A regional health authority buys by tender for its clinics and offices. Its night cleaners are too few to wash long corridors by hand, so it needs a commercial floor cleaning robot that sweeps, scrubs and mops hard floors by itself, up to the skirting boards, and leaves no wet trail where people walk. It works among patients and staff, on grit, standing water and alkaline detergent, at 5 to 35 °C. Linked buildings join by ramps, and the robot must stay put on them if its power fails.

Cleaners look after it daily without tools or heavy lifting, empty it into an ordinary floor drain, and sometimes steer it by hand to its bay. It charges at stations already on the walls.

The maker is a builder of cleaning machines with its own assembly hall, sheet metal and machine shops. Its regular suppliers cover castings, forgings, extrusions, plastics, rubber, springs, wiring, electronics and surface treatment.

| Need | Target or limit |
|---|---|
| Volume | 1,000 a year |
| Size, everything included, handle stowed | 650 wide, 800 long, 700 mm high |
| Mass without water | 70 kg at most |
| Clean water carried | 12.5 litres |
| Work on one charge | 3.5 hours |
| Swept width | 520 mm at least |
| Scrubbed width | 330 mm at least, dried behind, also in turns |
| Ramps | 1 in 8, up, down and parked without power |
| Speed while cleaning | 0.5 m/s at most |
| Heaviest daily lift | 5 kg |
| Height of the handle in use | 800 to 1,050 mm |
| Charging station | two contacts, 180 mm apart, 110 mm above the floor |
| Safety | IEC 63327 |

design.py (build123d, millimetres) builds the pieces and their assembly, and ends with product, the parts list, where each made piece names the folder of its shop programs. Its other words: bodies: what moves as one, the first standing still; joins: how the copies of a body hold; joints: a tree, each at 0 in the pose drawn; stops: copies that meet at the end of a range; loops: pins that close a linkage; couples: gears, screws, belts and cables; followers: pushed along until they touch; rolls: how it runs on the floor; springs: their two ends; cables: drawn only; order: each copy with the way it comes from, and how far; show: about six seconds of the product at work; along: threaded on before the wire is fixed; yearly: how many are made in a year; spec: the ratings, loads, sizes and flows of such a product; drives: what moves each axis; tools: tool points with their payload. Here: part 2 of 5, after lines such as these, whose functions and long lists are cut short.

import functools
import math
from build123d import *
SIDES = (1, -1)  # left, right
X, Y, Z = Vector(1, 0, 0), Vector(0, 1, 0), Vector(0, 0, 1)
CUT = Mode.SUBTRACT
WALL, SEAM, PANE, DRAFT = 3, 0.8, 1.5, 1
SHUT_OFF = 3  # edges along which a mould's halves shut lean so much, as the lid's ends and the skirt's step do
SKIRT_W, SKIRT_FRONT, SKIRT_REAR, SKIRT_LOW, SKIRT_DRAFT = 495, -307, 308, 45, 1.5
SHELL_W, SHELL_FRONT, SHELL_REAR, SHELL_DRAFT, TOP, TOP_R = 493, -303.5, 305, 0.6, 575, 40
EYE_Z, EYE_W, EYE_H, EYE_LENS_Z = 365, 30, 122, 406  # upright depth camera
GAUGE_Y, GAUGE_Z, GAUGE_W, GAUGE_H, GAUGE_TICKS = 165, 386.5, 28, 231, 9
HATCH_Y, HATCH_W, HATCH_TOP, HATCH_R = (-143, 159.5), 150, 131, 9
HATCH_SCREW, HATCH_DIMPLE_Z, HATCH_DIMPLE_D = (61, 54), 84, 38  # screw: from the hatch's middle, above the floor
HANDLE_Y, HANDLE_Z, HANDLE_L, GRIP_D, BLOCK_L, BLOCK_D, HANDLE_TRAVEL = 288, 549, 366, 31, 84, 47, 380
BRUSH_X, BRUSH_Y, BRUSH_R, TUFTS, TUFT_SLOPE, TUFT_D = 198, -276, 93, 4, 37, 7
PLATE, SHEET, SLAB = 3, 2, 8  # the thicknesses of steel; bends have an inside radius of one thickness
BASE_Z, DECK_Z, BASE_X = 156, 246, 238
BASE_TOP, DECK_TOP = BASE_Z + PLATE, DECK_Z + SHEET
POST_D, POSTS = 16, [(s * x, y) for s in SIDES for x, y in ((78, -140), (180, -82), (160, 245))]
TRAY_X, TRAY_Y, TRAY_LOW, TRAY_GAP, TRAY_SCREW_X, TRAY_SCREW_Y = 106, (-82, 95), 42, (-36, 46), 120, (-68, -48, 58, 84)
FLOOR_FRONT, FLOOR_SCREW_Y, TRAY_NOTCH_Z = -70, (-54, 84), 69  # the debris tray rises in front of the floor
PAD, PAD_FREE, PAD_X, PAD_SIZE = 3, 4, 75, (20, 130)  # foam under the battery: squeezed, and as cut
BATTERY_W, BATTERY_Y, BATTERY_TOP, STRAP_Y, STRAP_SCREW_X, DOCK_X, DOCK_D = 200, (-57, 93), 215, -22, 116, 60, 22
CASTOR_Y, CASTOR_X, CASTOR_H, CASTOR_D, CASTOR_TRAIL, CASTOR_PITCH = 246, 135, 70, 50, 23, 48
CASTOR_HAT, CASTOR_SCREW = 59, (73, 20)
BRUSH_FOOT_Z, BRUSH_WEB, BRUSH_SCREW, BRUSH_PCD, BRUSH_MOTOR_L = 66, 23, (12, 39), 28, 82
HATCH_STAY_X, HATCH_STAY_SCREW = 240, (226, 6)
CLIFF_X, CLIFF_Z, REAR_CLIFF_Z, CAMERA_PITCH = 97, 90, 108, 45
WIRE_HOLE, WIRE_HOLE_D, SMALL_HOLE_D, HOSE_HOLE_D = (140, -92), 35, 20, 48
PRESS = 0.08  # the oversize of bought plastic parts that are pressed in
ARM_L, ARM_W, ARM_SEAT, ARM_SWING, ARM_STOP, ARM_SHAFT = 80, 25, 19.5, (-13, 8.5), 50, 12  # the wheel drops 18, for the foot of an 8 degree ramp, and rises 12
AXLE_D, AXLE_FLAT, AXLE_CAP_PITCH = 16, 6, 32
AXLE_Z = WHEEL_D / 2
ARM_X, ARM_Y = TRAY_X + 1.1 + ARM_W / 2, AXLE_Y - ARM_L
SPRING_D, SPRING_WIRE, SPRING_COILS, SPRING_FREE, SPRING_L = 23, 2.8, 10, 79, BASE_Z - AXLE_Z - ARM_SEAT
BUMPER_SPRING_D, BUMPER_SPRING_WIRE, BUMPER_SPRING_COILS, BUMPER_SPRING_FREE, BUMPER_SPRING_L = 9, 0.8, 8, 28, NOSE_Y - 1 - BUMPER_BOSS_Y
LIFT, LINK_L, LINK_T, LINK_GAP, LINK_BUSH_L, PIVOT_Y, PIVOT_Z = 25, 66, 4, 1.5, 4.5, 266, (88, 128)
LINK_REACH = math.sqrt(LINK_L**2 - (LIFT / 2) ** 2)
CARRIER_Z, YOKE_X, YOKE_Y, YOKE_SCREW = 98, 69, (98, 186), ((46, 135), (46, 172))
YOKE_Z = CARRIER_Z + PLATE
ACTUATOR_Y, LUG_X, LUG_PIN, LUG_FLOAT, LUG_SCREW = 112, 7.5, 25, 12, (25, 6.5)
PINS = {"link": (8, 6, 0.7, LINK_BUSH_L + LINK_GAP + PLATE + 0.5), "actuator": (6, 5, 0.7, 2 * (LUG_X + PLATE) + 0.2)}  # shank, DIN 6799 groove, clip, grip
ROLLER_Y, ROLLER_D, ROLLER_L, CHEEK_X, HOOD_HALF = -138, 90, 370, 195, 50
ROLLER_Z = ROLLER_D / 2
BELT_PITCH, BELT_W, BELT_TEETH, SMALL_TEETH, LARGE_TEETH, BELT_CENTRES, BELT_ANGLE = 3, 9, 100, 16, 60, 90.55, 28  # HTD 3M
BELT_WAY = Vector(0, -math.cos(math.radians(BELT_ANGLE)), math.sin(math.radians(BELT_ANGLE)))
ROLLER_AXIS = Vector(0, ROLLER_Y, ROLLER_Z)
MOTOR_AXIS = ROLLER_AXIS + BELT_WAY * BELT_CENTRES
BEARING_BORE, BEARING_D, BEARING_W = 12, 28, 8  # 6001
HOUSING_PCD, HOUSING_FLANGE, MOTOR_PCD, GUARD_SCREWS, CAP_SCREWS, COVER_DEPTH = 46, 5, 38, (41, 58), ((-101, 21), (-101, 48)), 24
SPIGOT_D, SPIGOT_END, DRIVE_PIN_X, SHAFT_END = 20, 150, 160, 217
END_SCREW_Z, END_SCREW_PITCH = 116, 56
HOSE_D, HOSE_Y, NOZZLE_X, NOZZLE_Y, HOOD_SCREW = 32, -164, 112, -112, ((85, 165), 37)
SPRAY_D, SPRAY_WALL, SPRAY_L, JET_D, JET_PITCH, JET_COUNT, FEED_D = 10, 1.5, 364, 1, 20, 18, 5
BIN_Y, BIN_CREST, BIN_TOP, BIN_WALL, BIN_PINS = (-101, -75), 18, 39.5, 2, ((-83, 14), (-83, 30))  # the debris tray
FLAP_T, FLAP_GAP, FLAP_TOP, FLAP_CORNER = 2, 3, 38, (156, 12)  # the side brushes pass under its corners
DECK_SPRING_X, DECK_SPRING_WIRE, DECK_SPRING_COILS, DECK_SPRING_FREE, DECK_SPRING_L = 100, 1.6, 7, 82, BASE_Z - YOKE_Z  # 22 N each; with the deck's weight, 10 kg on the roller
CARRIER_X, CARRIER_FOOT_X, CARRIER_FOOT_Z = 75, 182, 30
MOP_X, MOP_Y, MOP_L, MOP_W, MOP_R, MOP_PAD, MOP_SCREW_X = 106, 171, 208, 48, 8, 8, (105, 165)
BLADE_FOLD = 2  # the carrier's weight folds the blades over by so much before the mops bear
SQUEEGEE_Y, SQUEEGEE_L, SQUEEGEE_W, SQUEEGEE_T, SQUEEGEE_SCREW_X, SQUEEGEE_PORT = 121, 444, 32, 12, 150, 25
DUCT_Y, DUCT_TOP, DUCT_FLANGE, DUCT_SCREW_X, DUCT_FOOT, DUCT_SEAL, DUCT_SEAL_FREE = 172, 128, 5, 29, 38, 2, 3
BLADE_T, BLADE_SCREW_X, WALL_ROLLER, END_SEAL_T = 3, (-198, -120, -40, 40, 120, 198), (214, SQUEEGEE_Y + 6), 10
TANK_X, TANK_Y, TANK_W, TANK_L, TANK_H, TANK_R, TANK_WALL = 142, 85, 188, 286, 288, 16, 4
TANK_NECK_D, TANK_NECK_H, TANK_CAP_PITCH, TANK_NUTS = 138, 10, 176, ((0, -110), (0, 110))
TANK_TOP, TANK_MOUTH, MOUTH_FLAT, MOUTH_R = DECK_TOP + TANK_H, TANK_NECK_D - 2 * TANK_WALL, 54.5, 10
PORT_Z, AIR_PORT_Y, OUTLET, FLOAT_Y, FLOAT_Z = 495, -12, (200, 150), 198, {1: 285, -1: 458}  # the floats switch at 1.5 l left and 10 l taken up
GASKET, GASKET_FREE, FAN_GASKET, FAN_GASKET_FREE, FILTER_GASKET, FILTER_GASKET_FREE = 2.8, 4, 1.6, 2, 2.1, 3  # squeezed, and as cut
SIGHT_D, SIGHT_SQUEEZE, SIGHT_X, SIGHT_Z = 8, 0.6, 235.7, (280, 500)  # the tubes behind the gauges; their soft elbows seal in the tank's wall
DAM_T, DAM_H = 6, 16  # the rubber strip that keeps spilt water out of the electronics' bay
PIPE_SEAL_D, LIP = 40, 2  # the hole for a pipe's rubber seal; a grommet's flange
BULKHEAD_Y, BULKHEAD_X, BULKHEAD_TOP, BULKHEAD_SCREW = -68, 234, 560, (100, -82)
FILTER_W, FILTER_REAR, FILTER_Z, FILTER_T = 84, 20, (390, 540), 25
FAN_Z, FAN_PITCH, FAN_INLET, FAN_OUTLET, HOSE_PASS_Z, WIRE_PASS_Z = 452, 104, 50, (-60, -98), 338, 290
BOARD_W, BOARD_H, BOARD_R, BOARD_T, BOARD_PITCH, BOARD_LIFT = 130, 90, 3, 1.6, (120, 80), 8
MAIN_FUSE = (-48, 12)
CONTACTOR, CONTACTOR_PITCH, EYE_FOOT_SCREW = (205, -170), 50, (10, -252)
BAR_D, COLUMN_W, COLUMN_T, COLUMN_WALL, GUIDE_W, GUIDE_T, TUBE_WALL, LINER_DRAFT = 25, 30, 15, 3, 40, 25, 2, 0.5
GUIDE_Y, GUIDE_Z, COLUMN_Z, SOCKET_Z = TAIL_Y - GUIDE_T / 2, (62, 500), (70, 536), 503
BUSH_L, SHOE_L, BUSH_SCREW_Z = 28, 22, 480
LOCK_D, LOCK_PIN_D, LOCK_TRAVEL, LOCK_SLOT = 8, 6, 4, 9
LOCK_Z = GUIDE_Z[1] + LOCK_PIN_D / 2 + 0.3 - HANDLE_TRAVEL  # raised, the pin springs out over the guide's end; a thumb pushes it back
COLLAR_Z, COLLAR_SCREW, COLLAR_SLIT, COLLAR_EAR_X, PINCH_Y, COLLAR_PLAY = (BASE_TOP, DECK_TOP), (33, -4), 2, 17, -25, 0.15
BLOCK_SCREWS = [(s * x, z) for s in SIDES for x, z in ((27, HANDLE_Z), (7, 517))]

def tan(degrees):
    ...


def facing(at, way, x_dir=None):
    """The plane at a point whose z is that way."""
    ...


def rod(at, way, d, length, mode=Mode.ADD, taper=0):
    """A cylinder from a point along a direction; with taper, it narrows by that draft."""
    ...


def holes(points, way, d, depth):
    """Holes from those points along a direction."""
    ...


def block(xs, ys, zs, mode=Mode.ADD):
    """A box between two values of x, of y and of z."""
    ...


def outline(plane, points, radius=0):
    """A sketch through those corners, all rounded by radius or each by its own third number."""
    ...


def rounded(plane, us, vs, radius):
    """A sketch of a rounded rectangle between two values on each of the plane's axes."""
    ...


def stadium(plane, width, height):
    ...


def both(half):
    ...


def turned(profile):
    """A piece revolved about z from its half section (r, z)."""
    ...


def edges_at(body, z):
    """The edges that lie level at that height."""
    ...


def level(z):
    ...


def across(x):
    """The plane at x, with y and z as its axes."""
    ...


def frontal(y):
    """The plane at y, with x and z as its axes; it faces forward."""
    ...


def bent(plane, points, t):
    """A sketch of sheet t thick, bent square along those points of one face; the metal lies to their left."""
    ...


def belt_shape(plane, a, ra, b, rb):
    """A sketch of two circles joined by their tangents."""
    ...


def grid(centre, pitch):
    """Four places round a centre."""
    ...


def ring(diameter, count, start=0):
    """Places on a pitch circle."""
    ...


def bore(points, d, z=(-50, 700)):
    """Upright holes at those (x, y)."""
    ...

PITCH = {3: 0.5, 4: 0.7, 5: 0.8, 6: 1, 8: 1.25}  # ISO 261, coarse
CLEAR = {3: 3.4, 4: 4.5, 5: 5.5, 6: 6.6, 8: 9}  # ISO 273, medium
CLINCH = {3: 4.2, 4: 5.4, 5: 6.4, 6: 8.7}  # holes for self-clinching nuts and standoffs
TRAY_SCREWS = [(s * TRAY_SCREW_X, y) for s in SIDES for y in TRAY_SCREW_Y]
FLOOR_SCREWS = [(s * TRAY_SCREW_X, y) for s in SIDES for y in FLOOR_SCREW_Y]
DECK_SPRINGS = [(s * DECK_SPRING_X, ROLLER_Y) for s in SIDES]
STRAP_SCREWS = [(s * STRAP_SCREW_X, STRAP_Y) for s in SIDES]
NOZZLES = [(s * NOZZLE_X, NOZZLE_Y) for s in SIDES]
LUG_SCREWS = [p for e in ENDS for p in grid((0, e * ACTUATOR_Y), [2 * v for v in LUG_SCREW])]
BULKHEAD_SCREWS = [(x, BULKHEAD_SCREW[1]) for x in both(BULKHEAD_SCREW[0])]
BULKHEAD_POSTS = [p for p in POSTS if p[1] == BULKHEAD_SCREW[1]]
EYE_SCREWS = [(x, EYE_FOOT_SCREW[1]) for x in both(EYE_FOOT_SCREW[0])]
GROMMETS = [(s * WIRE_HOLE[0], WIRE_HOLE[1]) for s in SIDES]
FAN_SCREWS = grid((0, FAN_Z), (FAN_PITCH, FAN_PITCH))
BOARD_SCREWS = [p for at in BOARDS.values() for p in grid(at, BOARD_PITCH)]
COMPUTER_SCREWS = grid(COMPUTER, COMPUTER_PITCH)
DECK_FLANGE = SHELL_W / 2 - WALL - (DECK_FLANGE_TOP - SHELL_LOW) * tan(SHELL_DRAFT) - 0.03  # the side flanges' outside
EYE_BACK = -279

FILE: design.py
def make_bulkhead():
    rear, x = BULKHEAD_Y + SHEET, BULKHEAD_X
    with BuildPart() as wall:
        extrude(bent(Plane.YZ, [(BULKHEAD_Y - 24, DECK_TOP), (rear, DECK_TOP), (rear, BULKHEAD_TOP)], SHEET), x, both=True)
        extrude(outline(frontal(rear), [(-x, 0), (x, 0), (x, BULKHEAD_TOP, TOP_R - 10), (-x, BULKHEAD_TOP, TOP_R - 10)]), 30, mode=Mode.INTERSECT)
        for centre, half in ((FAN_OUTLET[0], 26), *((g[0], 24) for g in GROMMETS)):  # the foot clears the silencer and the grommets
            block((centre - half, centre + half), (BULKHEAD_Y - 30, rear), (DECK_TOP, DECK_TOP + 7), CUT)
        bore(BULKHEAD_SCREWS, CLEAR[4], (DECK_TOP, DECK_TOP + SHEET))
        bore(BULKHEAD_POSTS, CLEAR[6], (DECK_TOP, DECK_TOP + SHEET))
        for points, d in (([(0, FAN_Z)], FAN_INLET), ([(0, HOSE_PASS_Z)], HOSE_D + 20), ([(0, WIRE_PASS_Z)], SMALL_HOLE_D), (FAN_SCREWS, CLEAR[4]), (COMPUTER_SCREWS, CLINCH[4]), (BOARD_SCREWS, CLINCH[3])):
            holes([(u, BULKHEAD_Y, v) for u, v in points], Y, d, SHEET)
    return wall.part


def make_bulkhead_seal():
    with BuildPart() as dam:
        extrude(rounded(Plane.XY, both(DECK_FLANGE - SHEET), (0, DAM_H), SHEET), DAM_T)
    return dam.part


STOP_PIN_D, STOP_PLAY, STOP_SLOT = 6, 0.8, ARM_STOP - 0.6
STOP_ENDS = [ARM_STOP * math.sin(a) - math.copysign(math.sqrt(STOP_PLAY**2 - (ARM_STOP * math.cos(a) - STOP_SLOT) ** 2), a) for a in map(math.radians, ARM_SWING)]


TRAY_WING, TRAY_FLOOR = TRAY_SCREW_X + 10, TRAY_LOW + PLATE


def make_right_tray_wall():
    """A side of the battery's tray; it carries a swing arm's pivot and stop."""
    x, wing, top, low = TRAY_X, TRAY_WING, BASE_Z - PLATE, TRAY_FLOOR + PLATE
    with BuildPart() as wall:
        extrude(bent(frontal(TRAY_Y[1]), [(-wing, top), (-x, top), (-x, low), (-wing, low)], PLATE), TRAY_Y[1] - TRAY_Y[0])
        for zs in ((BASE_Z - 16, BASE_Z + 10), (0, low + 6)):  # room for the spring and the axle's cap
            extrude(rounded(Plane.YZ, TRAY_GAP, zs, 2), -wing, mode=CUT)
        rod((0, ARM_Y, AXLE_Z), -X, ARM_SHAFT + 0.05, wing, CUT)
        extrude(rounded(Plane.YZ, (TRAY_Y[0] - 10, FLOOR_FRONT), (0, TRAY_NOTCH_Z), 3), -wing, mode=CUT)
        slot = STOP_PIN_D + 2 * STOP_PLAY
        extrude(stadium(facing((0, ARM_Y + STOP_SLOT, AXLE_Z + sum(STOP_ENDS) / 2), X), slot, STOP_ENDS[1] - STOP_ENDS[0] + slot), -wing, mode=CUT)
        bore(TRAY_SCREWS, CLINCH[6], (top, BASE_Z))
        bore(FLOOR_SCREWS, CLINCH[6], (TRAY_FLOOR, low))
        bore(GROMMETS, WIRE_HOLE_D + 8, (top, BASE_Z))
    return wall.part


def make_left_tray_wall():
    return mirror(make_right_tray_wall(), Plane.YZ)


def make_tray_floor():
    """With its four screws out, the battery comes down."""
    with BuildPart() as floor:
        extrude(rounded(level(TRAY_LOW), both(TRAY_WING), (FLOOR_FRONT, TRAY_Y[1]), 5), PLATE)
        for s in SIDES:  # a key reaches the axle's screws
            extrude(rounded(level(TRAY_LOW), (s * TRAY_X, s * (TRAY_WING + 10)), TRAY_GAP, 4), PLATE, mode=CUT)
        bore(FLOOR_SCREWS, CLEAR[6])
    return floor.part


def make_battery_pad():
    """It presses the pack against the strap, whatever the bends and the case stray."""
    with BuildPart() as pad:
        extrude(rounded(Plane.XY, both(PAD_SIZE[0] / 2), both(PAD_SIZE[1] / 2), 3), PAD_FREE)
    return pad.part


def make_battery_strap():
    x, wing = BATTERY_W / 2 + SHEET, STRAP_SCREW_X + 9
    with BuildPart() as strap:
        extrude(bent(frontal(STRAP_Y), [(-wing, BASE_TOP), (-x, BASE_TOP), (-x, BATTERY_TOP), (x, BATTERY_TOP), (x, BASE_TOP), (wing, BASE_TOP)], SHEET), 18, both=True)
        bore(STRAP_SCREWS, CLEAR[5])
        bore([(DOCK_X, STRAP_Y)], DOCK_D + 0.3)
    return strap.part


def make_castor_bracket():
    """It carries a castor, and the pivots of the links on its -y side."""
    x, wing = CASTOR_HAT, CASTOR_SCREW[0] + 10
    with BuildPart() as bracket:
        extrude(bent(Plane.XZ, [(-wing, BASE_Z - PLATE), (-x, BASE_Z - PLATE), (-x, CASTOR_H), (x, CASTOR_H), (x, BASE_Z - PLATE), (wing, BASE_Z - PLATE)], PLATE), 32, both=True)
        bore(grid((0, 0), (CASTOR_PITCH, CASTOR_PITCH)) + grid((0, 0), [2 * v for v in CASTOR_SCREW]), CLINCH[6])
        holes([(-wing, CASTOR_Y - PIVOT_Y, z) for z in PIVOT_Z], X, PINS["link"][0] + 0.2, 2 * wing)
        rod((-wing, CASTOR_Y - PIVOT_Y, REAR_CLIFF_Z), X, CLEAR[3], 2 * wing, CUT)  # for a floor sensor
    return bracket.part


def make_brush_bracket():
    with BuildPart() as bracket:
        extrude(bent(Plane.YZ, [(-21, BRUSH_FOOT_Z), (BRUSH_WEB + PLATE, BRUSH_FOOT_Z), (BRUSH_WEB + PLATE, BASE_Z - PLATE), (BRUSH_SCREW[1] + 9, BASE_Z - PLATE)], PLATE), 21, both=True)
        fillet(bracket.edges().filter_by(Axis.Z).group_by(Axis.Y)[0], 15)
        bore([(0, 0)], 18.3)
        bore(ring(BRUSH_PCD, 4, 45), CLEAR[3])
        bore([(x, BRUSH_SCREW[1]) for x in both(BRUSH_SCREW[0])], CLINCH[5])
    return bracket.part


def make_hatch_stay():
    with BuildPart() as stay:
        extrude(bent(Plane.XZ, [(HATCH_STAY_X, SKIRT_LOW + 1), (HATCH_STAY_X, BASE_Z), (HATCH_STAY_SCREW[0] - 7, BASE_Z)], SHEET), 12, both=True)
        bore([(HATCH_STAY_SCREW[0], y) for y in both(HATCH_STAY_SCREW[1])], CLEAR[4])
        for s in SIDES:  # the roller's end plate comes out beside the leg
            extrude(rounded(across(HATCH_STAY_X), (s * 7, s * 20), (0, HATCH_TOP + 10), 3), -SHEET, mode=CUT)
        rod((HATCH_STAY_X, 0, HATCH_SCREW[1]), -X, CLINCH[4], SHEET, CUT)
    return stay.part


def make_camera_bracket():
    with BuildPart() as bracket:
        extrude(bent(Plane.YZ, [(EYE_BACK, EYE_Z + 45), (EYE_BACK, DECK_TOP), (EYE_FOOT_SCREW[1] + 9, DECK_TOP)], PLATE), 18, both=True)
        bore(EYE_SCREWS, CLEAR[4])
        holes([(0, EYE_BACK, EYE_Z + z) for z in both(CAMERA_PITCH / 2)], Y, CLEAR[3], PLATE)
    return bracket.part


POST_L, POST_THREAD, POST_HOLE, POST_CHAMFER = DECK_Z - BASE_TOP, 14, 18, 0.5


def make_post():
    r, c = POST_D / 2, POST_CHAMFER
    with BuildPart() as post:
        add(turned([(0, 0), (r - c, 0), (r, c), (r, POST_L - c), (r - c, POST_L), (0, POST_L)]))
        for z, way in ((0, Z), (POST_L, -Z)):
            rod((0, 0, z), way, 6, POST_THREAD, CUT)
            rod((0, 0, z), way, 6 - PITCH[6], POST_HOLE, CUT)
    return post.part


# ---------------------------------------------------------------- suspension

ARM_BORE, ARM_BELLY, ARM_END = 14, -AXLE_FLAT + 0.2, ARM_L + 24
ARM_CAP_THREAD = 13


def arm_outline():
    with BuildSketch() as sketch:
        add(outline(Plane.XY, [(-13, -13, 12), (25, -13, 20), (52, ARM_BELLY, 20), (ARM_END, ARM_BELLY, 2), (ARM_END, ARM_SEAT, 6), (55, ARM_SEAT, 20), (20, 13, 20), (-13, 13, 12)]))
        with Locations((ARM_L, -AXLE_D / 2)):  # the axle's seat
            SlotCenterToCenter(AXLE_D, AXLE_D, rotation=90, mode=CUT)
    return sketch.sketch


def make_swing_arm():
    """It lies along x from its pivot, with y up; it serves on both sides."""
    with BuildPart() as arm:
        extrude(arm_outline(), ARM_W / 2, both=True)
        bore([(0, 0)], ARM_BORE)
        bore([(ARM_STOP, 0)], STOP_PIN_D)
        for x in both(AXLE_CAP_PITCH / 2):
            rod((ARM_L + x, ARM_BELLY, 0), Y, 5, ARM_CAP_THREAD, CUT)
            rod((ARM_L + x, ARM_BELLY, 0), Y, 5 - PITCH[5], ARM_CAP_THREAD + 4, CUT)
        rod((ARM_L, ARM_SEAT, 0), -Y, 4, ARM_SEAT, CUT)
    return arm.part


def make_axle_cap():
    with BuildPart() as cap:
        extrude(rounded(Plane.XY, both(ARM_W / 2), both(AXLE_CAP_PITCH / 2 + 8), 3), SLAB)
        bore([(0, y) for y in both(AXLE_CAP_PITCH / 2)], CLEAR[5])
    return cap.part


CLIP_GROOVE, CLIP_T = 10, 1.2  # DIN 6799 10
ARM_CLIP_X = ARM_X + ARM_W / 2 + 1.5
ARM_SHAFT_END, ARM_SHAFT_LEAD, ARM_GROOVE_END = ARM_CLIP_X + 4.5, 0.8, ARM_CLIP_X + CLIP_T + 0.05


def make_arm_shaft():
    r, groove = ARM_SHAFT / 2, ARM_GROOVE_END
    half = [(r, ARM_CLIP_X), (CLIP_GROOVE / 2, ARM_CLIP_X), (CLIP_GROOVE / 2, groove), (r, groove), (r, ARM_SHAFT_END - ARM_SHAFT_LEAD), (r - ARM_SHAFT_LEAD, ARM_SHAFT_END), (0, ARM_SHAFT_END)]
    return turned([(x, -z) for x, z in half[::-1]] + half)


def tube(outside, inside, length):
    return turned([(inside / 2, 0), (outside / 2, 0), (outside / 2, length), (inside / 2, length)])


def make_wheel_spring():
    return tube(SPRING_D, SPRING_D - 2 * SPRING_WIRE, SPRING_L)


def make_deck_spring():
    return tube(SPRING_D, SPRING_D - 2 * DECK_SPRING_WIRE, DECK_SPRING_L)


def make_bumper_spring():
    return tube(BUMPER_SPRING_D, BUMPER_SPRING_D - 2 * BUMPER_SPRING_WIRE, BUMPER_SPRING_L)


# ---------------------------------------------------------------- lifts

PIN_Y, PIN_Z = PIVOT_Y - LINK_REACH, [z - LIFT / 2 for z in PIVOT_Z]
LINK_EYE, PIN_HEAD = 10, 2


def make_lift_link():
    with BuildPart() as link:
        with BuildSketch():
            with Locations((LINK_L / 2, 0)):
                SlotCenterToCenter(LINK_L, LINK_EYE + 2 * LINK_T)
        extrude(amount=LINK_T / 2, both=True)
        bore([(0, 0), (LINK_L, 0)], LINK_EYE)
    return link.part


def pin_profile(kind):
    """Half section of a headed pin with a clip groove; its head lies under z = 0."""
    shank, groove, clip, grip = PINS[kind]
    r, head, end = shank / 2 - 0.02, shank / 2 + 2, grip + clip + 2.3
    return [(0, -PIN_HEAD), (head, -PIN_HEAD), (head, 0), (r, 0), (r, grip), (groove / 2, grip), (groove / 2, grip + clip + 0.05), (r, grip + clip + 0.05), (r, end - 0.5), (r - 0.5, end), (0, end)]


def make_link_pin():
    return turned(pin_profile("link"))


def make_actuator_pin():
    return turned(pin_profile("actuator"))


def make_lift_yoke():
    """As it lies behind; the one in front is turned round."""
    x, (near, far), top = YOKE_X, YOKE_Y, PIN_Z[1] + 10
    with BuildPart() as yoke:
        extrude(bent(frontal(far), [(-x, top), (-x, YOKE_Z), (x, YOKE_Z), (x, top)], PLATE), far - near)
        horn = [(far - 5, YOKE_Z + 2 * PLATE), (far + 5, YOKE_Z + 2 * PLATE), (far + 5, PIN_Z[0] - 10, 9), (PIN_Y + 10, PIN_Z[0] - 10, 9), (PIN_Y + 10, top, 9), (far - 5, top)]
        for face in (-x, x - PLATE):
            extrude(outline(across(face), horn), PLATE)
        holes([(-x, PIN_Y, z) for z in PIN_Z], X, PINS["link"][0] + 0.2, 2 * x)
        extrude(stadium(facing((0, -HOSE_Y + 20, YOKE_Z), Z), HOSE_D + 12, HOSE_D + 52), PLATE, mode=CUT)
        bore([(s * u, v) for s in SIDES for u, v in YOKE_SCREW], CLEAR[5])
        bore(DUCT_SCREWS, CLEAR[4])  # for the screws' tips
        bore([p for p in LUG_SCREWS if p[1] > 0], 4)
    return yoke.part


def lug(slot):
    with BuildPart() as angle:
        extrude(bent(Plane.XZ, [(LUG_X, LUG_PIN + 8), (LUG_X, 0), (LUG_SCREW[0] + 8, 0)], PLATE), 12.5, both=True)
        fillet(angle.edges().filter_by(Axis.X).group_by(Axis.Z)[-1], 8)
        bore([(LUG_SCREW[0], y) for y in both(LUG_SCREW[1])], CLEAR[4])
        d = PINS["actuator"][0] + 0.2
        if slot:
            extrude(stadium(facing((LUG_X, 0, LUG_PIN - slot / 2), X), d, d + slot), PLATE, mode=CUT)
        else:
            rod((LUG_X, 0, LUG_PIN), X, d, PLATE, CUT)
    return angle.part


def make_upper_lug():
    return lug(0)


def make_lower_lug():
    """With the rod fully out the pin stands inside the slot: the tool rests on the floor, and follows it at least 5 up and down."""
    return lug(LUG_FLOAT)


# ---------------------------------------------------------------- roller deck

OUTER_X = CHEEK_X + PLATE
HOUSING_SCREWS = [(ROLLER_Y + u, ROLLER_Z + v) for u, v in ring(HOUSING_PCD, 3, 90)]
MOTOR_SCREWS = [(MOTOR_AXIS.Y + u, MOTOR_AXIS.Z + v) for u, v in ring(MOTOR_PCD, 4, 45 - BELT_ANGLE)]
GUARD_WELLS = [(p.Y, p.Z) for p in (ROLLER_AXIS + BELT_WAY * d for d in GUARD_SCREWS)]
END_SCREWS = [(ROLLER_Y + y, END_SCREW_Z) for y in both(END_SCREW_PITCH / 2)]
HOOD_SCREWS = [(s * x, ROLLER_Y + y) for s in SIDES for x in HOOD_SCREW[0] for y in both(HOOD_SCREW[1])]
HOOD_X, HOOD_LOW, HOOD_LIP, HOOD_WALL = CHEEK_X - 0.5, 6, 24, 2.5
SHAFT_HOLE, SHELF_TOP = 22, BIN_TOP + HOOD_WALL
CHEEK_SKIRT = [(BIN_Y[1], SHELF_TOP, 3), (BIN_Y[1], HOOD_LOW, 3), (ROLLER_Y - 38, HOOD_LOW, 10), (ROLLER_Y - 52, 20, 10)]  # cheek and end plate close the hood's ends
SPRAY_Z = CARRIER_Z - HOOD_WALL - SPRAY_D / 2
JETS = [(k - (JET_COUNT - 1) / 2) * JET_PITCH for k in range(JET_COUNT)]
SET_SEAT = 1.5  # the large pulley's screw enters its shaft by so much


def make_roller_deck():
    front, rear, top = ROLLER_Y - HOOD_HALF, ROLLER_Y + HOOD_HALF, CARRIER_Z + PLATE
    knee = CARRIER_Z - PLATE
    with BuildPart() as deck:
        extrude(bent(frontal(rear), [(-CHEEK_X, knee - 5), (-CHEEK_X, CARRIER_Z), (CHEEK_X, CARRIER_Z), (CHEEK_X, END_SCREW_Z + 10)], PLATE), 2 * HOOD_HALF)
        cheek = [(rear, knee), (rear, SHELF_TOP, 3), *CHEEK_SKIRT, (MOTOR_AXIS.Y - 26, MOTOR_AXIS.Z - 17, 25), (MOTOR_AXIS.Y - 26, top + 13, 22), (front - 4, top + 13, 18), (front - 4, knee - 2), (front, knee - 2), (front, knee)]
        extrude(outline(across(-OUTER_X), cheek), PLATE)
        for points, d in (([(ROLLER_Y, ROLLER_Z), (MOTOR_AXIS.Y, MOTOR_AXIS.Z)], SHAFT_HOLE), (HOUSING_SCREWS, CLEAR[4]), (MOTOR_SCREWS, 5.2), (GUARD_WELLS, 4), (BIN_PINS, 4)):
            holes([(-OUTER_X, y, z) for y, z in points], X, d, PLATE)  # the motor's holes are wide, to tension the belt
        holes([(CHEEK_X, y, z) for y, z in END_SCREWS], -X, CLINCH[5], PLATE)
        plate = (CARRIER_Z, top)
        bore([(0, HOSE_Y)], HOSE_D + 3, plate)
        bore([(s * x, -y) for s in SIDES for x, y in YOKE_SCREW], CLINCH[5], plate)
        bore(DECK_SPRINGS, 4, plate)
        bore(HOOD_SCREWS, CLEAR[4], plate)
        bore(NOZZLES, CLEAR[8], plate)
        bore([p for p in LUG_SCREWS if p[1] < 0], CLEAR[5], plate)  # for the screws' tips
    return deck.part


def make_end_plate():
    with BuildPart() as plate:
        extrude(outline(across(CHEEK_X), [(ROLLER_Y + 48, END_SCREW_Z + 10, 8), (ROLLER_Y + 48, SHELF_TOP, 3), *CHEEK_SKIRT, (ROLLER_Y - 52, END_SCREW_Z + 10, 8)]), PLATE)
        for points, d in (([(ROLLER_Y, ROLLER_Z)], SHAFT_HOLE), (HOUSING_SCREWS, CLEAR[4]), (END_SCREWS, CLEAR[5]), (CAP_SCREWS, 4), (BIN_PINS, 4)):
            holes([(CHEEK_X, y, z) for y, z in points], X, d, PLATE)
    return plate.part


def hood_section(inset):
    lean = (CARRIER_Z - HOOD_LOW) * tan(DRAFT)
    half, top = HOOD_HALF - inset, CARRIER_Z - inset
    return outline(Plane.YZ, [(ROLLER_Y - half - lean, HOOD_LOW - inset), (ROLLER_Y + half + lean, HOOD_LOW - inset), (ROLLER_Y + half, top, 6 - inset), (ROLLER_Y - half, top, 6 - inset)])


def hood_span():
    """All that lies between the hood's leaning ends."""
    top = HOOD_X - (CARRIER_Z - HOOD_LIP) * tan(SHUT_OFF)
    with BuildPart() as span:
        extrude(outline(frontal(ROLLER_Y + 70), [(-HOOD_X, HOOD_LIP), (HOOD_X, HOOD_LIP), (top, CARRIER_Z), (-top, CARRIER_Z)]), 130)
    return span.part


def make_roller_hood():
    """The roller throws grit backward into the tray. Dust goes on over its top into the front corner, a duct of 800 mm2 to each side of the port: 12 m/s at 20 l/s."""
    wall = HOOD_WALL
    with BuildPart() as hood:
        extrude(hood_section(0), HOOD_X, both=True)
        block(both(HOOD_X), (ROLLER_Y, BIN_Y[1]), (BIN_TOP, SHELF_TOP))  # the tray's roof
        fillet(hood.edges().filter_by(Axis.X).sort_by_distance((0, ROLLER_Y + HOOD_HALF, SHELF_TOP))[0], wall / 2)
        extrude(hood_section(wall), HOOD_X, both=True, mode=CUT)
        add(hood_span(), mode=Mode.INTERSECT)  # debris comes in under the flap
        block(both(HOOD_X), (ROLLER_Y, BIN_Y[1]), (0, BIN_TOP), CUT)
        rod((0, HOSE_Y, CARRIER_Z), Z, HOSE_D + 0.3, 32, taper=DRAFT)
        fillet([e for e in edges_at(hood, CARRIER_Z) if e.is_closed], wall / 2)
        for x, y in HOOD_SCREWS:
            rod((x, y, CARRIER_Z - wall), -Z, 8, 10, taper=DRAFT)
        rod((0, HOSE_Y, CARRIER_Z - wall - 1), Z, HOSE_D - 4.5, 40, CUT, DRAFT)
        bore(HOOD_SCREWS, 3.1, (CARRIER_Z - 11, CARRIER_Z))
        bore(NOZZLES, CLEAR[8])
        bore([(s * x, -y) for s in SIDES for x, y in YOKE_SCREW] + DECK_SPRINGS, 10)  # for the deck's nuts and studs
    return hood.part

FLAP = facing((0, ROLLER_Y - HOOD_HALF - CARRIER_Z * tan(DRAFT), 0), (0, -1, tan(DRAFT)))
FLAP_HALF = [(FLAP_CORNER[0] - 8, FLAP_GAP), FLAP_CORNER, (HOOD_X - 1, FLAP_CORNER[1]), (HOOD_X - 1, FLAP_TOP)]
FLAP_OUTLINE = FLAP_HALF + [(-x, z) for x, z in FLAP_HALF[::-1]]


def make_hood_flap():
    """It yields to litter and keeps the air close to the floor."""
    with BuildPart() as flap:
        extrude(outline(Plane.XY, FLAP_OUTLINE), FLAP_T)
    return flap.part


def bin_body(inset=0):
    with BuildPart() as body:
        extrude(rounded(level(BIN_TOP), both(HOOD_X - inset), (BIN_Y[0] + inset, BIN_Y[1] - inset), 4 - inset), HOOD_LOW - BIN_TOP + inset, taper=DRAFT)
        if inset:
            fillet(body.edges().group_by(Axis.Z)[0], inset / 2)
    return body.part


def bin_mouth():
    with BuildPart() as mouth:
        extrude(outline(Plane.YZ, [(ROLLER_Y, BIN_CREST), (BIN_Y[0] + 4, BIN_CREST), (BIN_Y[0] + 11, BIN_TOP + 1), (ROLLER_Y, BIN_TOP + 1)]), HOOD_X + 40, both=True)
    return mouth.part


def bin_openings():
    cuts = []
    for s in SIDES:
        for y, z in BIN_PINS:
            with BuildPart() as hole:
                rod((s * (HOOD_X - 4), y, z), X * s, CLEAR[4], 40)
            cuts.append((X * s, hole.part))
    return cuts


def make_debris_tray():
    """It hangs on four pins, and slides out with the roller once the end plate is off. Water drains through its floor."""
    with BuildPart() as tray:
        add(bin_body())
        add([bin_body(BIN_WALL), bin_mouth(), *(cut for _, cut in bin_openings())], mode=CUT)
        bore([(x, sum(BIN_Y) / 2) for x in JETS[::2]], 2, (0, BIN_CREST))
    return tray.part


def bin_front(z):
    return BIN_Y[0] + (BIN_TOP - z) * tan(DRAFT), z


RAMP_L, RAMP_OUTLINE = ROLLER_L + 8, [bin_front(16), (-102.3, 16), (-111, 7.7), (-120, 2.6), (-120, 1), (-110, 4.5), bin_front(6.5)]


def make_tray_ramp():
    """A rubber lip that follows the roller from the floor to the tray's edge."""
    with BuildPart() as ramp:
        extrude(outline(Plane.YZ, RAMP_OUTLINE), RAMP_L / 2, both=True)
    return ramp.part


def make_spray_bar():
    """It lies along x and wets the whole roller."""
    with BuildPart() as bar:
        rod(-X * SPRAY_L / 2, X, SPRAY_D, SPRAY_L)
        rod(-X * SPRAY_L / 2, X, SPRAY_D - 2 * SPRAY_WALL, SPRAY_L, CUT)
        holes([X * x for x in JETS], -Z, JET_D, SPRAY_D)
        holes([X * x for x in both(NOZZLE_X)], Z, FEED_D, SPRAY_D)
    return bar.part


HOUSING_L, HOUSING_R, HOUSING_NOSE_R, HOUSING_LIP_R = 2 * BEARING_W + 2, 28, 18, 9
HOUSING_OUTSIDE = [(HOUSING_NOSE_R - 0.5, HOUSING_L), (HOUSING_NOSE_R, HOUSING_L - 0.5), (HOUSING_NOSE_R, HOUSING_FLANGE), (HOUSING_R, HOUSING_FLANGE)]
HOUSING_BORE = [(BEARING_D / 2 + 0.5, 0), (BEARING_D / 2, 0.5), (BEARING_D / 2, 2 * BEARING_W), (12, 2 * BEARING_W), (12, 2 * BEARING_W + 0.5), (HOUSING_LIP_R, 2 * BEARING_W + 0.5)]


def make_bearing_housing():
    """Its flange lies on z = 0 and its nose hides in the roller's core."""
    with BuildPart() as housing:
        add(turned([*HOUSING_BORE, (HOUSING_LIP_R, HOUSING_L), *HOUSING_OUTSIDE, (HOUSING_R, 0)]))
        bore(ring(HOUSING_PCD, 3, 90), 4)
    return housing.part


SHOULDER_X, DRIVE_PIN_D = CHEEK_X - 2 * BEARING_W, 4
SHAFT_GROOVE = (CHEEK_X, CHEEK_X + CLIP_T + 0.05)
SHAFT_SPIGOT = [(SPIGOT_D / 2 - 1.05, SPIGOT_END), (SPIGOT_D / 2 - 0.05, SPIGOT_END + 1), (SPIGOT_D / 2 - 0.05, SHOULDER_X - 2.5)]
SHAFT_JOURNAL = [(BEARING_BORE / 2 - 0.8, SHAFT_END), (BEARING_BORE / 2, SHAFT_END - 0.8), (BEARING_BORE / 2, SHOULDER_X), (8, SHOULDER_X), (8, SHOULDER_X - 2.5)]


def make_roller_shaft():
    """z counts from the robot's middle outward."""
    with BuildPart() as shaft:
        add(turned([(0, SPIGOT_END), *SHAFT_SPIGOT, *SHAFT_JOURNAL[::-1], (0, SHAFT_END)]))
        add(turned([(r, z) for r, zs in ((CLIP_GROOVE / 2, SHAFT_GROOVE), (BEARING_BORE, SHAFT_GROOVE[::-1])) for z in zs]), mode=CUT)
        rod((-SPIGOT_D, 0, DRIVE_PIN_X), X, DRIVE_PIN_D, 2 * SPIGOT_D, CUT)
        rod(SET_SEAT_AT, -SET_WAY, 5, SET_SEAT, CUT)
    return shaft.part


def cover_wells(points):
    """Screw wells in a cover that stands on z = 0."""
    for u, v in points:
        rod((u, v, COVER_DEPTH), -Z, 13, COVER_DEPTH, taper=DRAFT)
        rod((u, v, COVER_DEPTH), -Z, 9.2, COVER_DEPTH - WALL, CUT, DRAFT)
    bore(points, CLEAR[4])


def make_belt_guard():
    """It stands on z = 0, with the roller at its origin and the motor along x."""
    with BuildPart() as guard:
        extrude(belt_shape(Plane.XY, (0, 0), 35, (BELT_CENTRES, 0), 26), COVER_DEPTH, taper=DRAFT)
        fillet(guard.edges().group_by(Axis.Z)[-1], 3)
        extrude(belt_shape(Plane.XY, (0, 0), 33, (BELT_CENTRES, 0), 24), COVER_DEPTH - 2, taper=DRAFT, mode=CUT)
        fillet(edges_at(guard, COVER_DEPTH - 2), 1)
        cover_wells([(d, 0) for d in GUARD_SCREWS])
    return guard.part


def make_roller_cap():
    """It stands on z = 0, with the product's y and z as its x and y. The ribs are a grip."""
    def section(inset):
        with BuildSketch() as sketch:
            with Locations((ROLLER_Y, ROLLER_Z)):
                Circle(31 - inset)
            add(rounded(Plane.XY, (ROLLER_Y + inset, ROLLER_Y + 47 - inset), (9 + inset, 60 - inset), 4 - inset))
        return sketch.sketch

    with BuildPart() as cap:
        extrude(section(0), COVER_DEPTH, taper=DRAFT)
        extrude(section(2), COVER_DEPTH - 2, taper=DRAFT, mode=CUT)
        fillet(edges_at(cap, COVER_DEPTH - 2), 1)
        cover_wells(CAP_SCREWS)
        for k in range(5):
            block((ROLLER_Y + 4 + 6 * k, ROLLER_Y + 6 + 6 * k), (13, 56), (COVER_DEPTH, COVER_DEPTH + 1))
    return cap.part


# ---------------------------------------------------------------- side brushes

TUFT_WAY = Vector(math.cos(math.radians(TUFT_SLOPE)), 0, -math.sin(math.radians(TUFT_SLOPE)))
HUB_R, HUB_LOW, HUB_TOP, HUB_HEX, TUFT_SEAT, TUFT_MOUTH_R = 26, 44, 63, 8, 10, 21
TUFT_L = (BRUSH_R - TUFT_MOUTH_R) / TUFT_WAY.X + TUFT_SEAT
TUFT_DIP, BRISTLE_D = 2, 2  # a straight tuft's middle would end so far under the floor, its lowest bristle 5
TUFT_MOUTH = Vector(TUFT_MOUTH_R, 0, (BRUSH_R - TUFT_MOUTH_R) * tan(TUFT_SLOPE) - TUFT_DIP)
HUB_PROFILE = [(HUB_HEX / 2, HUB_LOW), (TUFT_MOUTH_R - (TUFT_MOUTH.Z - HUB_LOW) * tan(TUFT_SLOPE), HUB_LOW), (HUB_R, TUFT_MOUTH.Z + (HUB_R - TUFT_MOUTH_R) / tan(TUFT_SLOPE)), (HUB_R, HUB_TOP), (HUB_HEX / 2, HUB_TOP)]
TUFT_TURNS = [360 * k / TUFTS for k in range(TUFTS)]


def make_brush_hub():
    with BuildPart() as hub:
        add(turned(HUB_PROFILE))
        for turn in TUFT_TURNS:
            rod((TUFT_MOUTH - TUFT_WAY * TUFT_SEAT).rotate(Axis.Z, turn), TUFT_WAY.rotate(Axis.Z, turn), TUFT_D, 2 * TUFT_SEAT, CUT)
        with BuildSketch():
            RegularPolygon(HUB_HEX / 2, 6, major_radius=False)
        extrude(amount=HUB_TOP, mode=CUT)
    return hub.part


# ---------------------------------------------------------------- mops and squeegee

MOP_SCREWS = [(s * x, MOP_Y) for s in SIDES for x in MOP_SCREW_X]
SQUEEGEE_SCREWS = [(s * SQUEEGEE_SCREW_X, SQUEEGEE_Y) for s in SIDES]
WALL_ROLLERS = [(s * WALL_ROLLER[0], WALL_ROLLER[1]) for s in SIDES]
DUCT_SCREWS = [(x, DUCT_Y) for x in both(DUCT_SCREW_X)]
BAR_Z = CARRIER_FOOT_Z - SQUEEGEE_T / 2


def make_mop_carrier():
    x, wing, z = CARRIER_X - PLATE, CARRIER_FOOT_X, CARRIER_FOOT_Z
    with BuildPart() as carrier:
        extrude(bent(frontal(YOKE_Y[1]), [(-wing, z), (-x, z), (-x, CARRIER_Z), (x, CARRIER_Z), (x, z), (wing, z)], PLATE), YOKE_Y[1] - YOKE_Y[0])
        extrude(stadium(facing((0, DUCT_Y + 20, CARRIER_Z), Z), HOSE_D + 12, HOSE_D + 52), PLATE, mode=CUT)
        bore([(s * u, v) for s in SIDES for u, v in YOKE_SCREW], CLINCH[5])
        bore(MOP_SCREWS + SQUEEGEE_SCREWS + [p for p in LUG_SCREWS if p[1] > 0], CLEAR[5])
        bore(DUCT_SCREWS, 4)
    return carrier.part


def make_mop_plate():
    high = CARRIER_FOOT_Z - MOP_PAD - BLADE_FOLD
    with BuildPart() as plate:
        extrude(rounded(Plane.XY, both(MOP_L / 2 - 0.5), both(MOP_W / 2 - 0.5), MOP_R), high, taper=-DRAFT)
        extrude(rounded(level(2.5), both(MOP_L / 2 - 3), both(MOP_W / 2 - 3), 5.5), high, taper=-DRAFT, mode=CUT)
        fillet(edges_at(plate, 2.5), 1.25)
        for x in (-75, -40, 23, 80):
            extrude(rounded(level(2), (x - 1, x + 1), both(MOP_W / 2 - 1.5), 0.5), 12, taper=DRAFT)
        for x in MOP_SCREW_X:
            rod((x - MOP_X, 0, 2), Z, 12, high - 2, taper=DRAFT)
            rod((x - MOP_X, 0, high), -Z, 6, 10, CUT)
            rod((x - MOP_X, 0, high - 10), -Z, 5.6, high - 12.5, CUT, DRAFT)
    return plate.part


def make_mop_pad():
    with BuildPart() as pad:
        extrude(rounded(Plane.XY, both(MOP_L / 2), both(MOP_W / 2), MOP_R), MOP_PAD)
    return pad.part


def make_squeegee_bar():
    """It runs ahead of the mops. With its two thumb screws out and the carrier up, it slides out sideways: to be rinsed, or for dry mopping."""
    with BuildPart() as bar:
        block(both(SQUEEGEE_L / 2), (SQUEEGEE_Y - SQUEEGEE_W / 2, SQUEEGEE_Y + SQUEEGEE_W / 2), (CARRIER_FOOT_Z - SQUEEGEE_T, CARRIER_FOOT_Z))
        bore([(0, SQUEEGEE_Y)], SQUEEGEE_PORT)
        bore(SQUEEGEE_SCREWS + WALL_ROLLERS, 6)  # these and the blades' holes take thread inserts
        holes([(x, SQUEEGEE_Y - SQUEEGEE_W / 2, BAR_Z) for x in BLADE_SCREW_X], Y, 5, SQUEEGEE_W)
    return bar.part


def make_squeegee_spigot():
    """It stays on the carrier, and leads from the squeegee's port round the actuator to the hose."""
    low = CARRIER_FOOT_Z + DUCT_SEAL
    with BuildPart() as duct:
        rod((0, SQUEEGEE_Y, low), Z, DUCT_FOOT, 3)
        extrude(rounded(level(CARRIER_Z), both(DUCT_SCREW_X + 7), (DUCT_Y - 12, DUCT_Y + 12), 5), -DUCT_FLANGE)
        for d, mode in ((HOSE_D, Mode.ADD), (SQUEEGEE_PORT + 1, CUT)):
            with BuildLine(Plane.YZ) as way:
                FilletPolyline((SQUEEGEE_Y, low), (SQUEEGEE_Y, 56), (DUCT_Y, 71), (DUCT_Y, DUCT_TOP), radius=24)
            with BuildSketch(facing((0, SQUEEGEE_Y, low), Z)):
                Circle(d / 2)
            sweep(path=way.line, mode=mode)
        chamfer(duct.edges().group_by(Axis.Z)[-1].sort_by(SortBy.LENGTH)[-1], 1)
        bore(DUCT_SCREWS, CLEAR[4])
    return duct.part


def make_spigot_seal():
    return tube(DUCT_FOOT, SQUEEGEE_PORT + 1, DUCT_SEAL_FREE)


BLADE_NOTCHES, NOTCH_PITCH = 8, 50


def blade_outline(notches):
    half, places = SQUEEGEE_L / 2, [(k - (notches - 1) / 2) * NOTCH_PITCH for k in range(notches)]
    return [(-half, 0), *((x + u, v) for x in places for u, v in ((-3, 0), (-3, 7), (3, 7), (3, 0))), (half, 0), (half, CARRIER_FOOT_Z), (-half, CARRIER_FOOT_Z)]


def blade(notches):
    with BuildPart() as rubber:
        extrude(outline(Plane.XY, blade_outline(notches)), BLADE_T)
        bore([(x, BAR_Z) for x in BLADE_SCREW_X], CLEAR[4])
    return rubber.part


def make_front_blade():
    """Its notches let the water in."""
    return blade(BLADE_NOTCHES)


def make_rear_blade():
    return blade(0)


def make_end_seal():
    """It closes the gap between the blades, so that the air comes in through the notches."""
    with BuildPart() as seal:
        extrude(rounded(Plane.XY, both(SQUEEGEE_W / 2), (0, CARRIER_FOOT_Z - SQUEEGEE_T), 1), END_SEAL_T)
    return seal.part


def make_blade_strip():
    with BuildPart() as strip:
        extrude(rounded(Plane.XY, both(SQUEEGEE_L / 2), (BAR_Z - SQUEEGEE_T / 2, CARRIER_FOOT_Z), 2), SHEET)
        bore([(x, BAR_Z) for x in BLADE_SCREW_X], CLEAR[4])
    return strip.part


# ---------------------------------------------------------------- tanks and filter

RIVET_NUT_D, OUTLET_D, VENT = {5: 7, 6: 9}, 20, (-50, -100, 3)
FLUTE_R, FLUTE_DEPTH, FLUTE_Y = 30, 5, (-46, GAUGE_Y - TANK_Y)  # the sight tube lies in the rear one
CAP_NUTS = [(0, y) for y in both(TANK_CAP_PITCH / 2)]


def tank_body(inset=0):
    """Both tanks come from one mould. It stands on z = 0, centred in x and y."""
    with BuildPart() as body:
        block(both(TANK_W / 2 - inset), both(TANK_L / 2 - inset), (inset, TANK_H - inset))
        fillet(body.edges(), TANK_R - inset)
        for s in SIDES:  # flutes keep the walls flat
            bore([(s * (TANK_W / 2 + FLUTE_R - FLUTE_DEPTH), y) for y in FLUTE_Y], 2 * (FLUTE_R + inset))
            rod((-TANK_W, s * (TANK_L / 2 + FLUTE_R - FLUTE_DEPTH), TANK_H / 2), X, 2 * (FLUTE_R + inset), 2 * TANK_W, CUT)
        rod((0, 0, TANK_H - 10), Z, TANK_NECK_D - 2 * inset, 10 + TANK_NECK_H - inset)
        if inset:
            fillet(body.edges().filter_by(GeomType.CIRCLE).filter_by(lambda e: e.is_closed).sort_by(Axis.Z)[0], inset)
    return body.part


def tank_holes(side):
    """(place, way in, diameter) of what is drilled in the left or the right tank."""
    wall, inward = -side * TANK_W / 2, X * side
    found = [((x, y, 0), Z, RIVET_NUT_D[6]) for x, y in TANK_NUTS] + [((x, y, TANK_H), -Z, RIVET_NUT_D[5]) for x, y in CAP_NUTS]
    found += [((side * (OUTLET[0] - TANK_X), OUTLET[1] - TANK_Y, 0), Z, OUTLET_D), ((wall, FLOAT_Y - TANK_Y, FLOAT_Z[side] - DECK_TOP), inward, SMALL_HOLE_D)]
    found += [((side * (TANK_W / 2 - FLUTE_DEPTH + 0.5), FLUTE_Y[1], z - DECK_TOP), -inward, SIGHT_D) for z in SIGHT_Z]
    if side > 0:
        return found + [((*VENT[:2], TANK_H), -Z, VENT[2])]
    return found + [((wall, y - TANK_Y, PORT_Z - DECK_TOP), inward, d) for y, d in ((AIR_PORT_Y, PIPE_SEAL_D), (TANK_Y, HOSE_D))]


def tank(side):
    with BuildPart() as vessel:
        add(tank_body())
        add(tank_body(TANK_WALL), mode=CUT)
        with BuildSketch(level(TANK_H + 1)) as mouth:  # its flat keys the basket
            Circle(TANK_MOUTH / 2)
            split(bisect_by=across(MOUTH_FLAT), keep=Keep.BOTTOM)
            fillet(mouth.vertices().group_by(Axis.X)[-1], MOUTH_R)
        extrude(amount=TANK_NECK_H, mode=CUT)
        for at, way, d in tank_holes(side):
            rod(at, way, d, TANK_WALL + 1, CUT)
    return vessel.part


def make_clean_tank():
    return tank(1)


def make_dirty_tank():
    return tank(-1)


def make_tank_gasket():
    return tube(TANK_NECK_D, TANK_MOUTH, GASKET_FREE)


BASKET_D, BASKET_DEPTH, BASKET_WALL, BASKET_FLAT = TANK_MOUTH - 3, 84, 2, MOUTH_FLAT - 0.5  # its floor stays above the dirty water
BASKET_Z = TANK_TOP + TANK_NECK_H + GASKET
CAP_ROOM = BASKET_Z + BASKET_WALL + GASKET - TANK_TOP


def basket_body(inset=0):
    """It goes in only with its flat, and so its window, toward the spout."""
    with BuildPart() as body:
        with BuildSketch(level(inset)):
            Circle(BASKET_D / 2 - inset)
            split(bisect_by=across(BASKET_FLAT - inset), keep=Keep.BOTTOM)
        extrude(amount=-BASKET_DEPTH, taper=DRAFT)
    return body.part


def basket_openings():
    """The window, and slots that let the air out above the full tank's water."""
    port = PORT_Z - BASKET_Z
    with BuildPart() as openings:
        rod((0, 0, port), X, HOSE_D + 4, 110)
        for y in (s * (22 + 5 * k) for s in SIDES for k in range(5)):
            block((0, 110), (y - 1, y + 1), (port - 20, -12))
        add(basket_body(BASKET_WALL), mode=CUT)
    return openings.part


def make_basket():
    """It hangs by its rim on z = 0: it holds the dust bag in the dirty tank, and is the fill strainer in the clean one."""
    with BuildPart() as basket:
        rod((0, 0, 0), Z, TANK_NECK_D, BASKET_WALL)
        add(basket_body())
        add(basket_body(BASKET_WALL), mode=CUT)
        for k in range(-6, 7):
            half = math.sqrt(54**2 - (8 * k) ** 2)
            for s in SIDES:
                block((8 * k - 1, 8 * k + 1), (s * 3, s * half), (-BASKET_DEPTH, -BASKET_DEPTH + 5), CUT)
        add(basket_openings(), mode=CUT)
    return basket.part


def make_dust_bag():
    """For dry work it lines the dirty tank's basket, and keeps the dust from the tank and the HEPA filter."""
    with BuildPart() as bag:
        add(basket_body(BASKET_WALL))
        add(basket_body(BASKET_WALL + 1), mode=CUT)
        rod((0, 0, PORT_Z - BASKET_Z), X, HOSE_D, BASKET_D, CUT)
    return bag.part


def make_tank_cap():
    d = TANK_NECK_D + 1
    with BuildPart() as cap:
        extrude(stadium(Plane.XY, 30, TANK_CAP_PITCH + 24), WALL)
        rod((0, 0, 0), Z, d + 2 * WALL, CAP_ROOM + WALL, taper=DRAFT)
        rod((0, 0, 0), Z, d, CAP_ROOM, CUT, DRAFT)
        extrude(rounded(level(CAP_ROOM + WALL), both(1.3), both(45), 1), 10, taper=DRAFT)  # grip
        bore(CAP_NUTS, CLEAR[5])
    return cap.part


FILTER_FRONT, FILTER_WALL = BULKHEAD_Y + SHEET + FAN_GASKET, 2.5
FILTER_LEAN = (FILTER_Z[1] - FILTER_Z[0]) * tan(SHELL_DRAFT)
FILTER_SEAT = facing((0, FILTER_FRONT + 2 + FILTER_LEAN - FILTER_WALL * tan(SHELL_DRAFT), FILTER_Z[0] + FILTER_WALL), Z - Y * tan(SHELL_DRAFT))  # the foot of the front wall


def filter_room():
    with BuildPart() as room:
        extrude(rounded(level(FILTER_Z[1]), both(FILTER_W / 2 - FILTER_WALL), (FILTER_FRONT + 2, FILTER_REAR - FILTER_WALL), 3), FILTER_Z[0] - FILTER_Z[1] + FILTER_WALL, taper=SHELL_DRAFT)
        for s in SIDES:  # ribs that hold the filter's foot against the front wall
            y = FILTER_SEAT.origin.Y + FILTER_GASKET + FILTER_T
            extrude(rounded(level(FILTER_Z[0]), (s * (FILTER_W / 2 - 10), s * FILTER_W / 2), (y, y + 3.4), 1.2), 25, taper=SHELL_DRAFT, mode=CUT)
    return room.part


def filter_openings():
    cuts = []
    for way, at, d in [(-Y, (0, FILTER_FRONT + 6, FAN_Z), FAN_INLET), (-X, (6 - FILTER_W / 2, AIR_PORT_Y, PORT_Z), PIPE_SEAL_D), *((-Y, (x, FILTER_FRONT + 5, z), CLEAR[4]) for x, z in FAN_SCREWS)]:
        with BuildPart() as hole:
            rod(at, way, d, 70)
        cuts.append((way, hole.part))
    return cuts


def make_filter_box():
    low, top = FILTER_Z

    def section(z, lean):
        half, wing, back = FILTER_W / 2 - lean, FAN_PITCH / 2 + 8 - lean, FILTER_FRONT + 3.8 - lean
        side = [(wing, FILTER_FRONT), (wing, back), (half, back), (half, FILTER_REAR - lean, 5.5 - lean)]
        return outline(level(z), side + [(-p[0], *p[1:]) for p in side[::-1]])

    with BuildPart() as box:
        loft([section(low, FILTER_LEAN), section(top, 0)], ruled=True)
        add([filter_room(), *(cut for _, cut in filter_openings())], mode=CUT)
    return box.part


def make_filter_cover():
    xs, ys = both(FILTER_W / 2 - FILTER_WALL), (FILTER_FRONT + 2, FILTER_REAR - FILTER_WALL)
    with BuildPart() as cover:
        extrude(rounded(level(FILTER_Z[1]), both(FILTER_W / 2 + 1), (FILTER_FRONT + 0.3, FILTER_REAR + 2), 5), FILTER_WALL)
        extrude(rounded(level(FILTER_Z[1]), both(xs[1] + PRESS / 2), (ys[0] - PRESS / 2, ys[1] + PRESS / 2), 3), -8, taper=SHELL_DRAFT)
        chamfer(cover.edges().group_by(Axis.Z)[0], 0.8, 2, reference=cover.faces().sort_by(Axis.Z)[0])
        extrude(rounded(level(FILTER_Z[1] - 8), both(xs[1] - 1.8), (ys[0] + 1.8, ys[1] - 1.8), 1.5), 8, taper=DRAFT, mode=CUT)
        extrude(rounded(level(FILTER_Z[1]), both(xs[1] - 1), (ys[0] + FILTER_T - 5, ys[0] + FILTER_T - 3.2), 0.5), -8, taper=DRAFT)  # it keeps the filter down
        y, top = ys[0] + FILTER_GASKET + FILTER_T, FILTER_Z[1]
        for x in (-25, 0, 25):  # three wedges, with 6 of lead-in, draw its head forward
            extrude(rounded(level(top), (x - 1, x + 1), (y, y + 9), 0.5), -30, taper=SHELL_DRAFT)
        extrude(outline(Plane.YZ, [(y, top - 11), (y + 6.3, top - 31), (y, top - 31)]), 30, both=True, mode=CUT)
        extrude(rounded(level(FILTER_Z[1] + FILTER_WALL), both(1.1), (FILTER_FRONT + 20, FILTER_REAR - 15), 0.8), 12, taper=DRAFT)  # grip
    return cover.part


FAN_RIM = 9


def make_fan_gasket():
    with BuildPart() as gasket:
        extrude(rounded(Plane.XY, both(FAN_PITCH / 2 + FAN_RIM), both(FAN_PITCH / 2 + FAN_RIM), FAN_RIM), FAN_GASKET_FREE)
        bore([(0, 0)], FAN_INLET)
        bore(grid((0, 0), (FAN_PITCH, FAN_PITCH)), CLEAR[4])
    return gasket.part


def bare_board():
    with BuildPart() as board:
        extrude(rounded(Plane.XY, both(BOARD_W / 2), both(BOARD_H / 2), BOARD_R), BOARD_T)
        bore(grid((0, 0), BOARD_PITCH), 3.2)
    return board.part


def make_power_board():
    with BuildPart() as board:
        add(bare_board())
        bore([MAIN_FUSE], 2.4)  # the fuse holder's peg
    return board.part


def make_cleaning_board():
    return bare_board()


def make_control_board():
    return bare_board()


# ---------------------------------------------------------------- handle

SHOE_SCREW_Z, BUSH_COLLAR = COLUMN_Z[0] + SHOE_L / 2, SOCKET_Z - GUIDE_Z[1]
BAR_L = HANDLE_L - 6


def box_tube(width, depth, wall, zs):
    with BuildPart() as length:
        extrude(rounded(level(zs[0]), both(width / 2), (GUIDE_Y - depth / 2, GUIDE_Y + depth / 2), TUBE_WALL), zs[1] - zs[0])
        block(both(width / 2 - wall), (GUIDE_Y - depth / 2 + wall, GUIDE_Y + depth / 2 - wall), zs, CUT)
    return length.part


def make_handle_guide():
    with BuildPart() as guide:
        add(box_tube(GUIDE_W, GUIDE_T, TUBE_WALL, GUIDE_Z))
        rod((0, GUIDE_Y, BUSH_SCREW_Z), -Y, 4, GUIDE_T, CUT)
    return guide.part


def make_handle_column():
    with BuildPart() as column:
        add(box_tube(COLUMN_W, COLUMN_T, COLUMN_WALL, COLUMN_Z))
        rod((COLUMN_W / 2, GUIDE_Y, LOCK_Z), -X, LOCK_D, COLUMN_WALL, CUT)
        holes([(x, GUIDE_Y - COLUMN_T, z) for x, z in BLOCK_SCREWS if z < COLUMN_Z[1]], Y, CLEAR[4], 2 * COLUMN_T)
        rod((-COLUMN_W, GUIDE_Y, SHOE_SCREW_Z), X, 4, 2 * COLUMN_W, CUT)
    return column.part


def make_handle_bar():
    with BuildPart() as bar:
        rod((-BAR_L / 2, HANDLE_Y, HANDLE_Z), X, BAR_D, BAR_L)
        rod((-BAR_L / 2, HANDLE_Y, HANDLE_Z), X, BAR_D - 2 * TUBE_WALL, BAR_L, CUT)
        holes([(x, HANDLE_Y - BAR_D, z) for x, z in BLOCK_SCREWS if z > COLUMN_Z[1]], Y, CLEAR[4], 2 * BAR_D)
    return bar.part


def liner(length, outside_play, inside_play, collar=0):
    """A sleeve that fills the gap between guide and column."""
    with BuildPart() as sleeve:
        extrude(rounded(level(length), both(GUIDE_W / 2 - TUBE_WALL - outside_play), both(GUIDE_T / 2 - TUBE_WALL - outside_play), 1), -length, taper=LINER_DRAFT)
        if collar:
            extrude(rounded(level(length), both(GUIDE_W / 2), both(GUIDE_T / 2), TUBE_WALL), collar)
        extrude(rounded(Plane.XY, both(COLUMN_W / 2 + inside_play), both(COLUMN_T / 2 + inside_play), 1), length + collar, taper=-LINER_DRAFT, mode=CUT)
    return sleeve.part


def bush_slot():
    """The lock's pin passes here."""
    with BuildPart() as slot:
        extrude(rounded(Plane.XY, (0, GUIDE_W / 2 + 2), both(LOCK_SLOT / 2), 1), BUSH_L + BUSH_COLLAR, taper=-SHUT_OFF)
    return slot.part


def guide_bush_blank():
    with BuildPart() as bush:
        add(liner(BUSH_L, 0, 0.2, BUSH_COLLAR))
        add(bush_slot(), mode=CUT)
    return bush.part


def column_shoe_blank():
    return liner(SHOE_L, 0.2, 0)


def make_guide_bush():
    with BuildPart() as bush:
        add(guide_bush_blank())
        rod((0, 0, BUSH_SCREW_Z - GUIDE_Z[1] + BUSH_L), -Y, 4.2, GUIDE_T, CUT)
    return bush.part


def make_column_shoe():
    with BuildPart() as shoe:
        add(column_shoe_blank())
        rod((-COLUMN_W, 0, SHOE_L / 2), X, 4, 2 * COLUMN_W, CUT)
    return shoe.part


def collar_blank():
    wing, rear, bar, ear = COLLAR_SCREW[0] + 11, GUIDE_T / 2 + 5, PINCH_Y + 5, PINCH_Y - 5
    half = [(COLLAR_EAR_X, ear, 0), (COLLAR_EAR_X, bar, 0), (wing, bar, 6), (wing, rear, 6)]
    with BuildPart() as collar:
        extrude(outline(Plane.XY, half + [(-x, y, r) for x, y, r in half[::-1]]), SLAB)
        extrude(rounded(Plane.XY, both(GUIDE_W / 2 + COLLAR_PLAY), both(GUIDE_T / 2 + COLLAR_PLAY), 1), SLAB, mode=CUT)
        block(both(COLLAR_SLIT / 2), (ear, 0), (0, SLAB), CUT)
    return collar.part


def make_guide_collar():
    """It lies flat on a plate and pinches the guide."""
    with BuildPart() as collar:
        add(collar_blank())
        bore([(s * COLLAR_SCREW[0], COLLAR_SCREW[1]) for s in SIDES], CLEAR[6])
        for way, d in ((X, CLEAR[4]), (-X, 4)):
            rod((0, PINCH_Y, SLAB / 2), way, d, COLLAR_EAR_X, CUT)
    return collar.part


BLOCK_WALL, DISPLAY_L, DISPLAY_W, DISPLAY_TILT, ROCKER_L, ROCKER_W = 2.5, 52, 16, 30, 44, 13
DISPLAY = facing(Vector(0, HANDLE_Y, HANDLE_Z) + (-Y).rotate(Axis.X, -DISPLAY_TILT) * (BLOCK_D / 2 - 2.2), (-Y).rotate(Axis.X, -DISPLAY_TILT))
ROCKER_Z = HANDLE_Z + BLOCK_D / 2 - 1.2
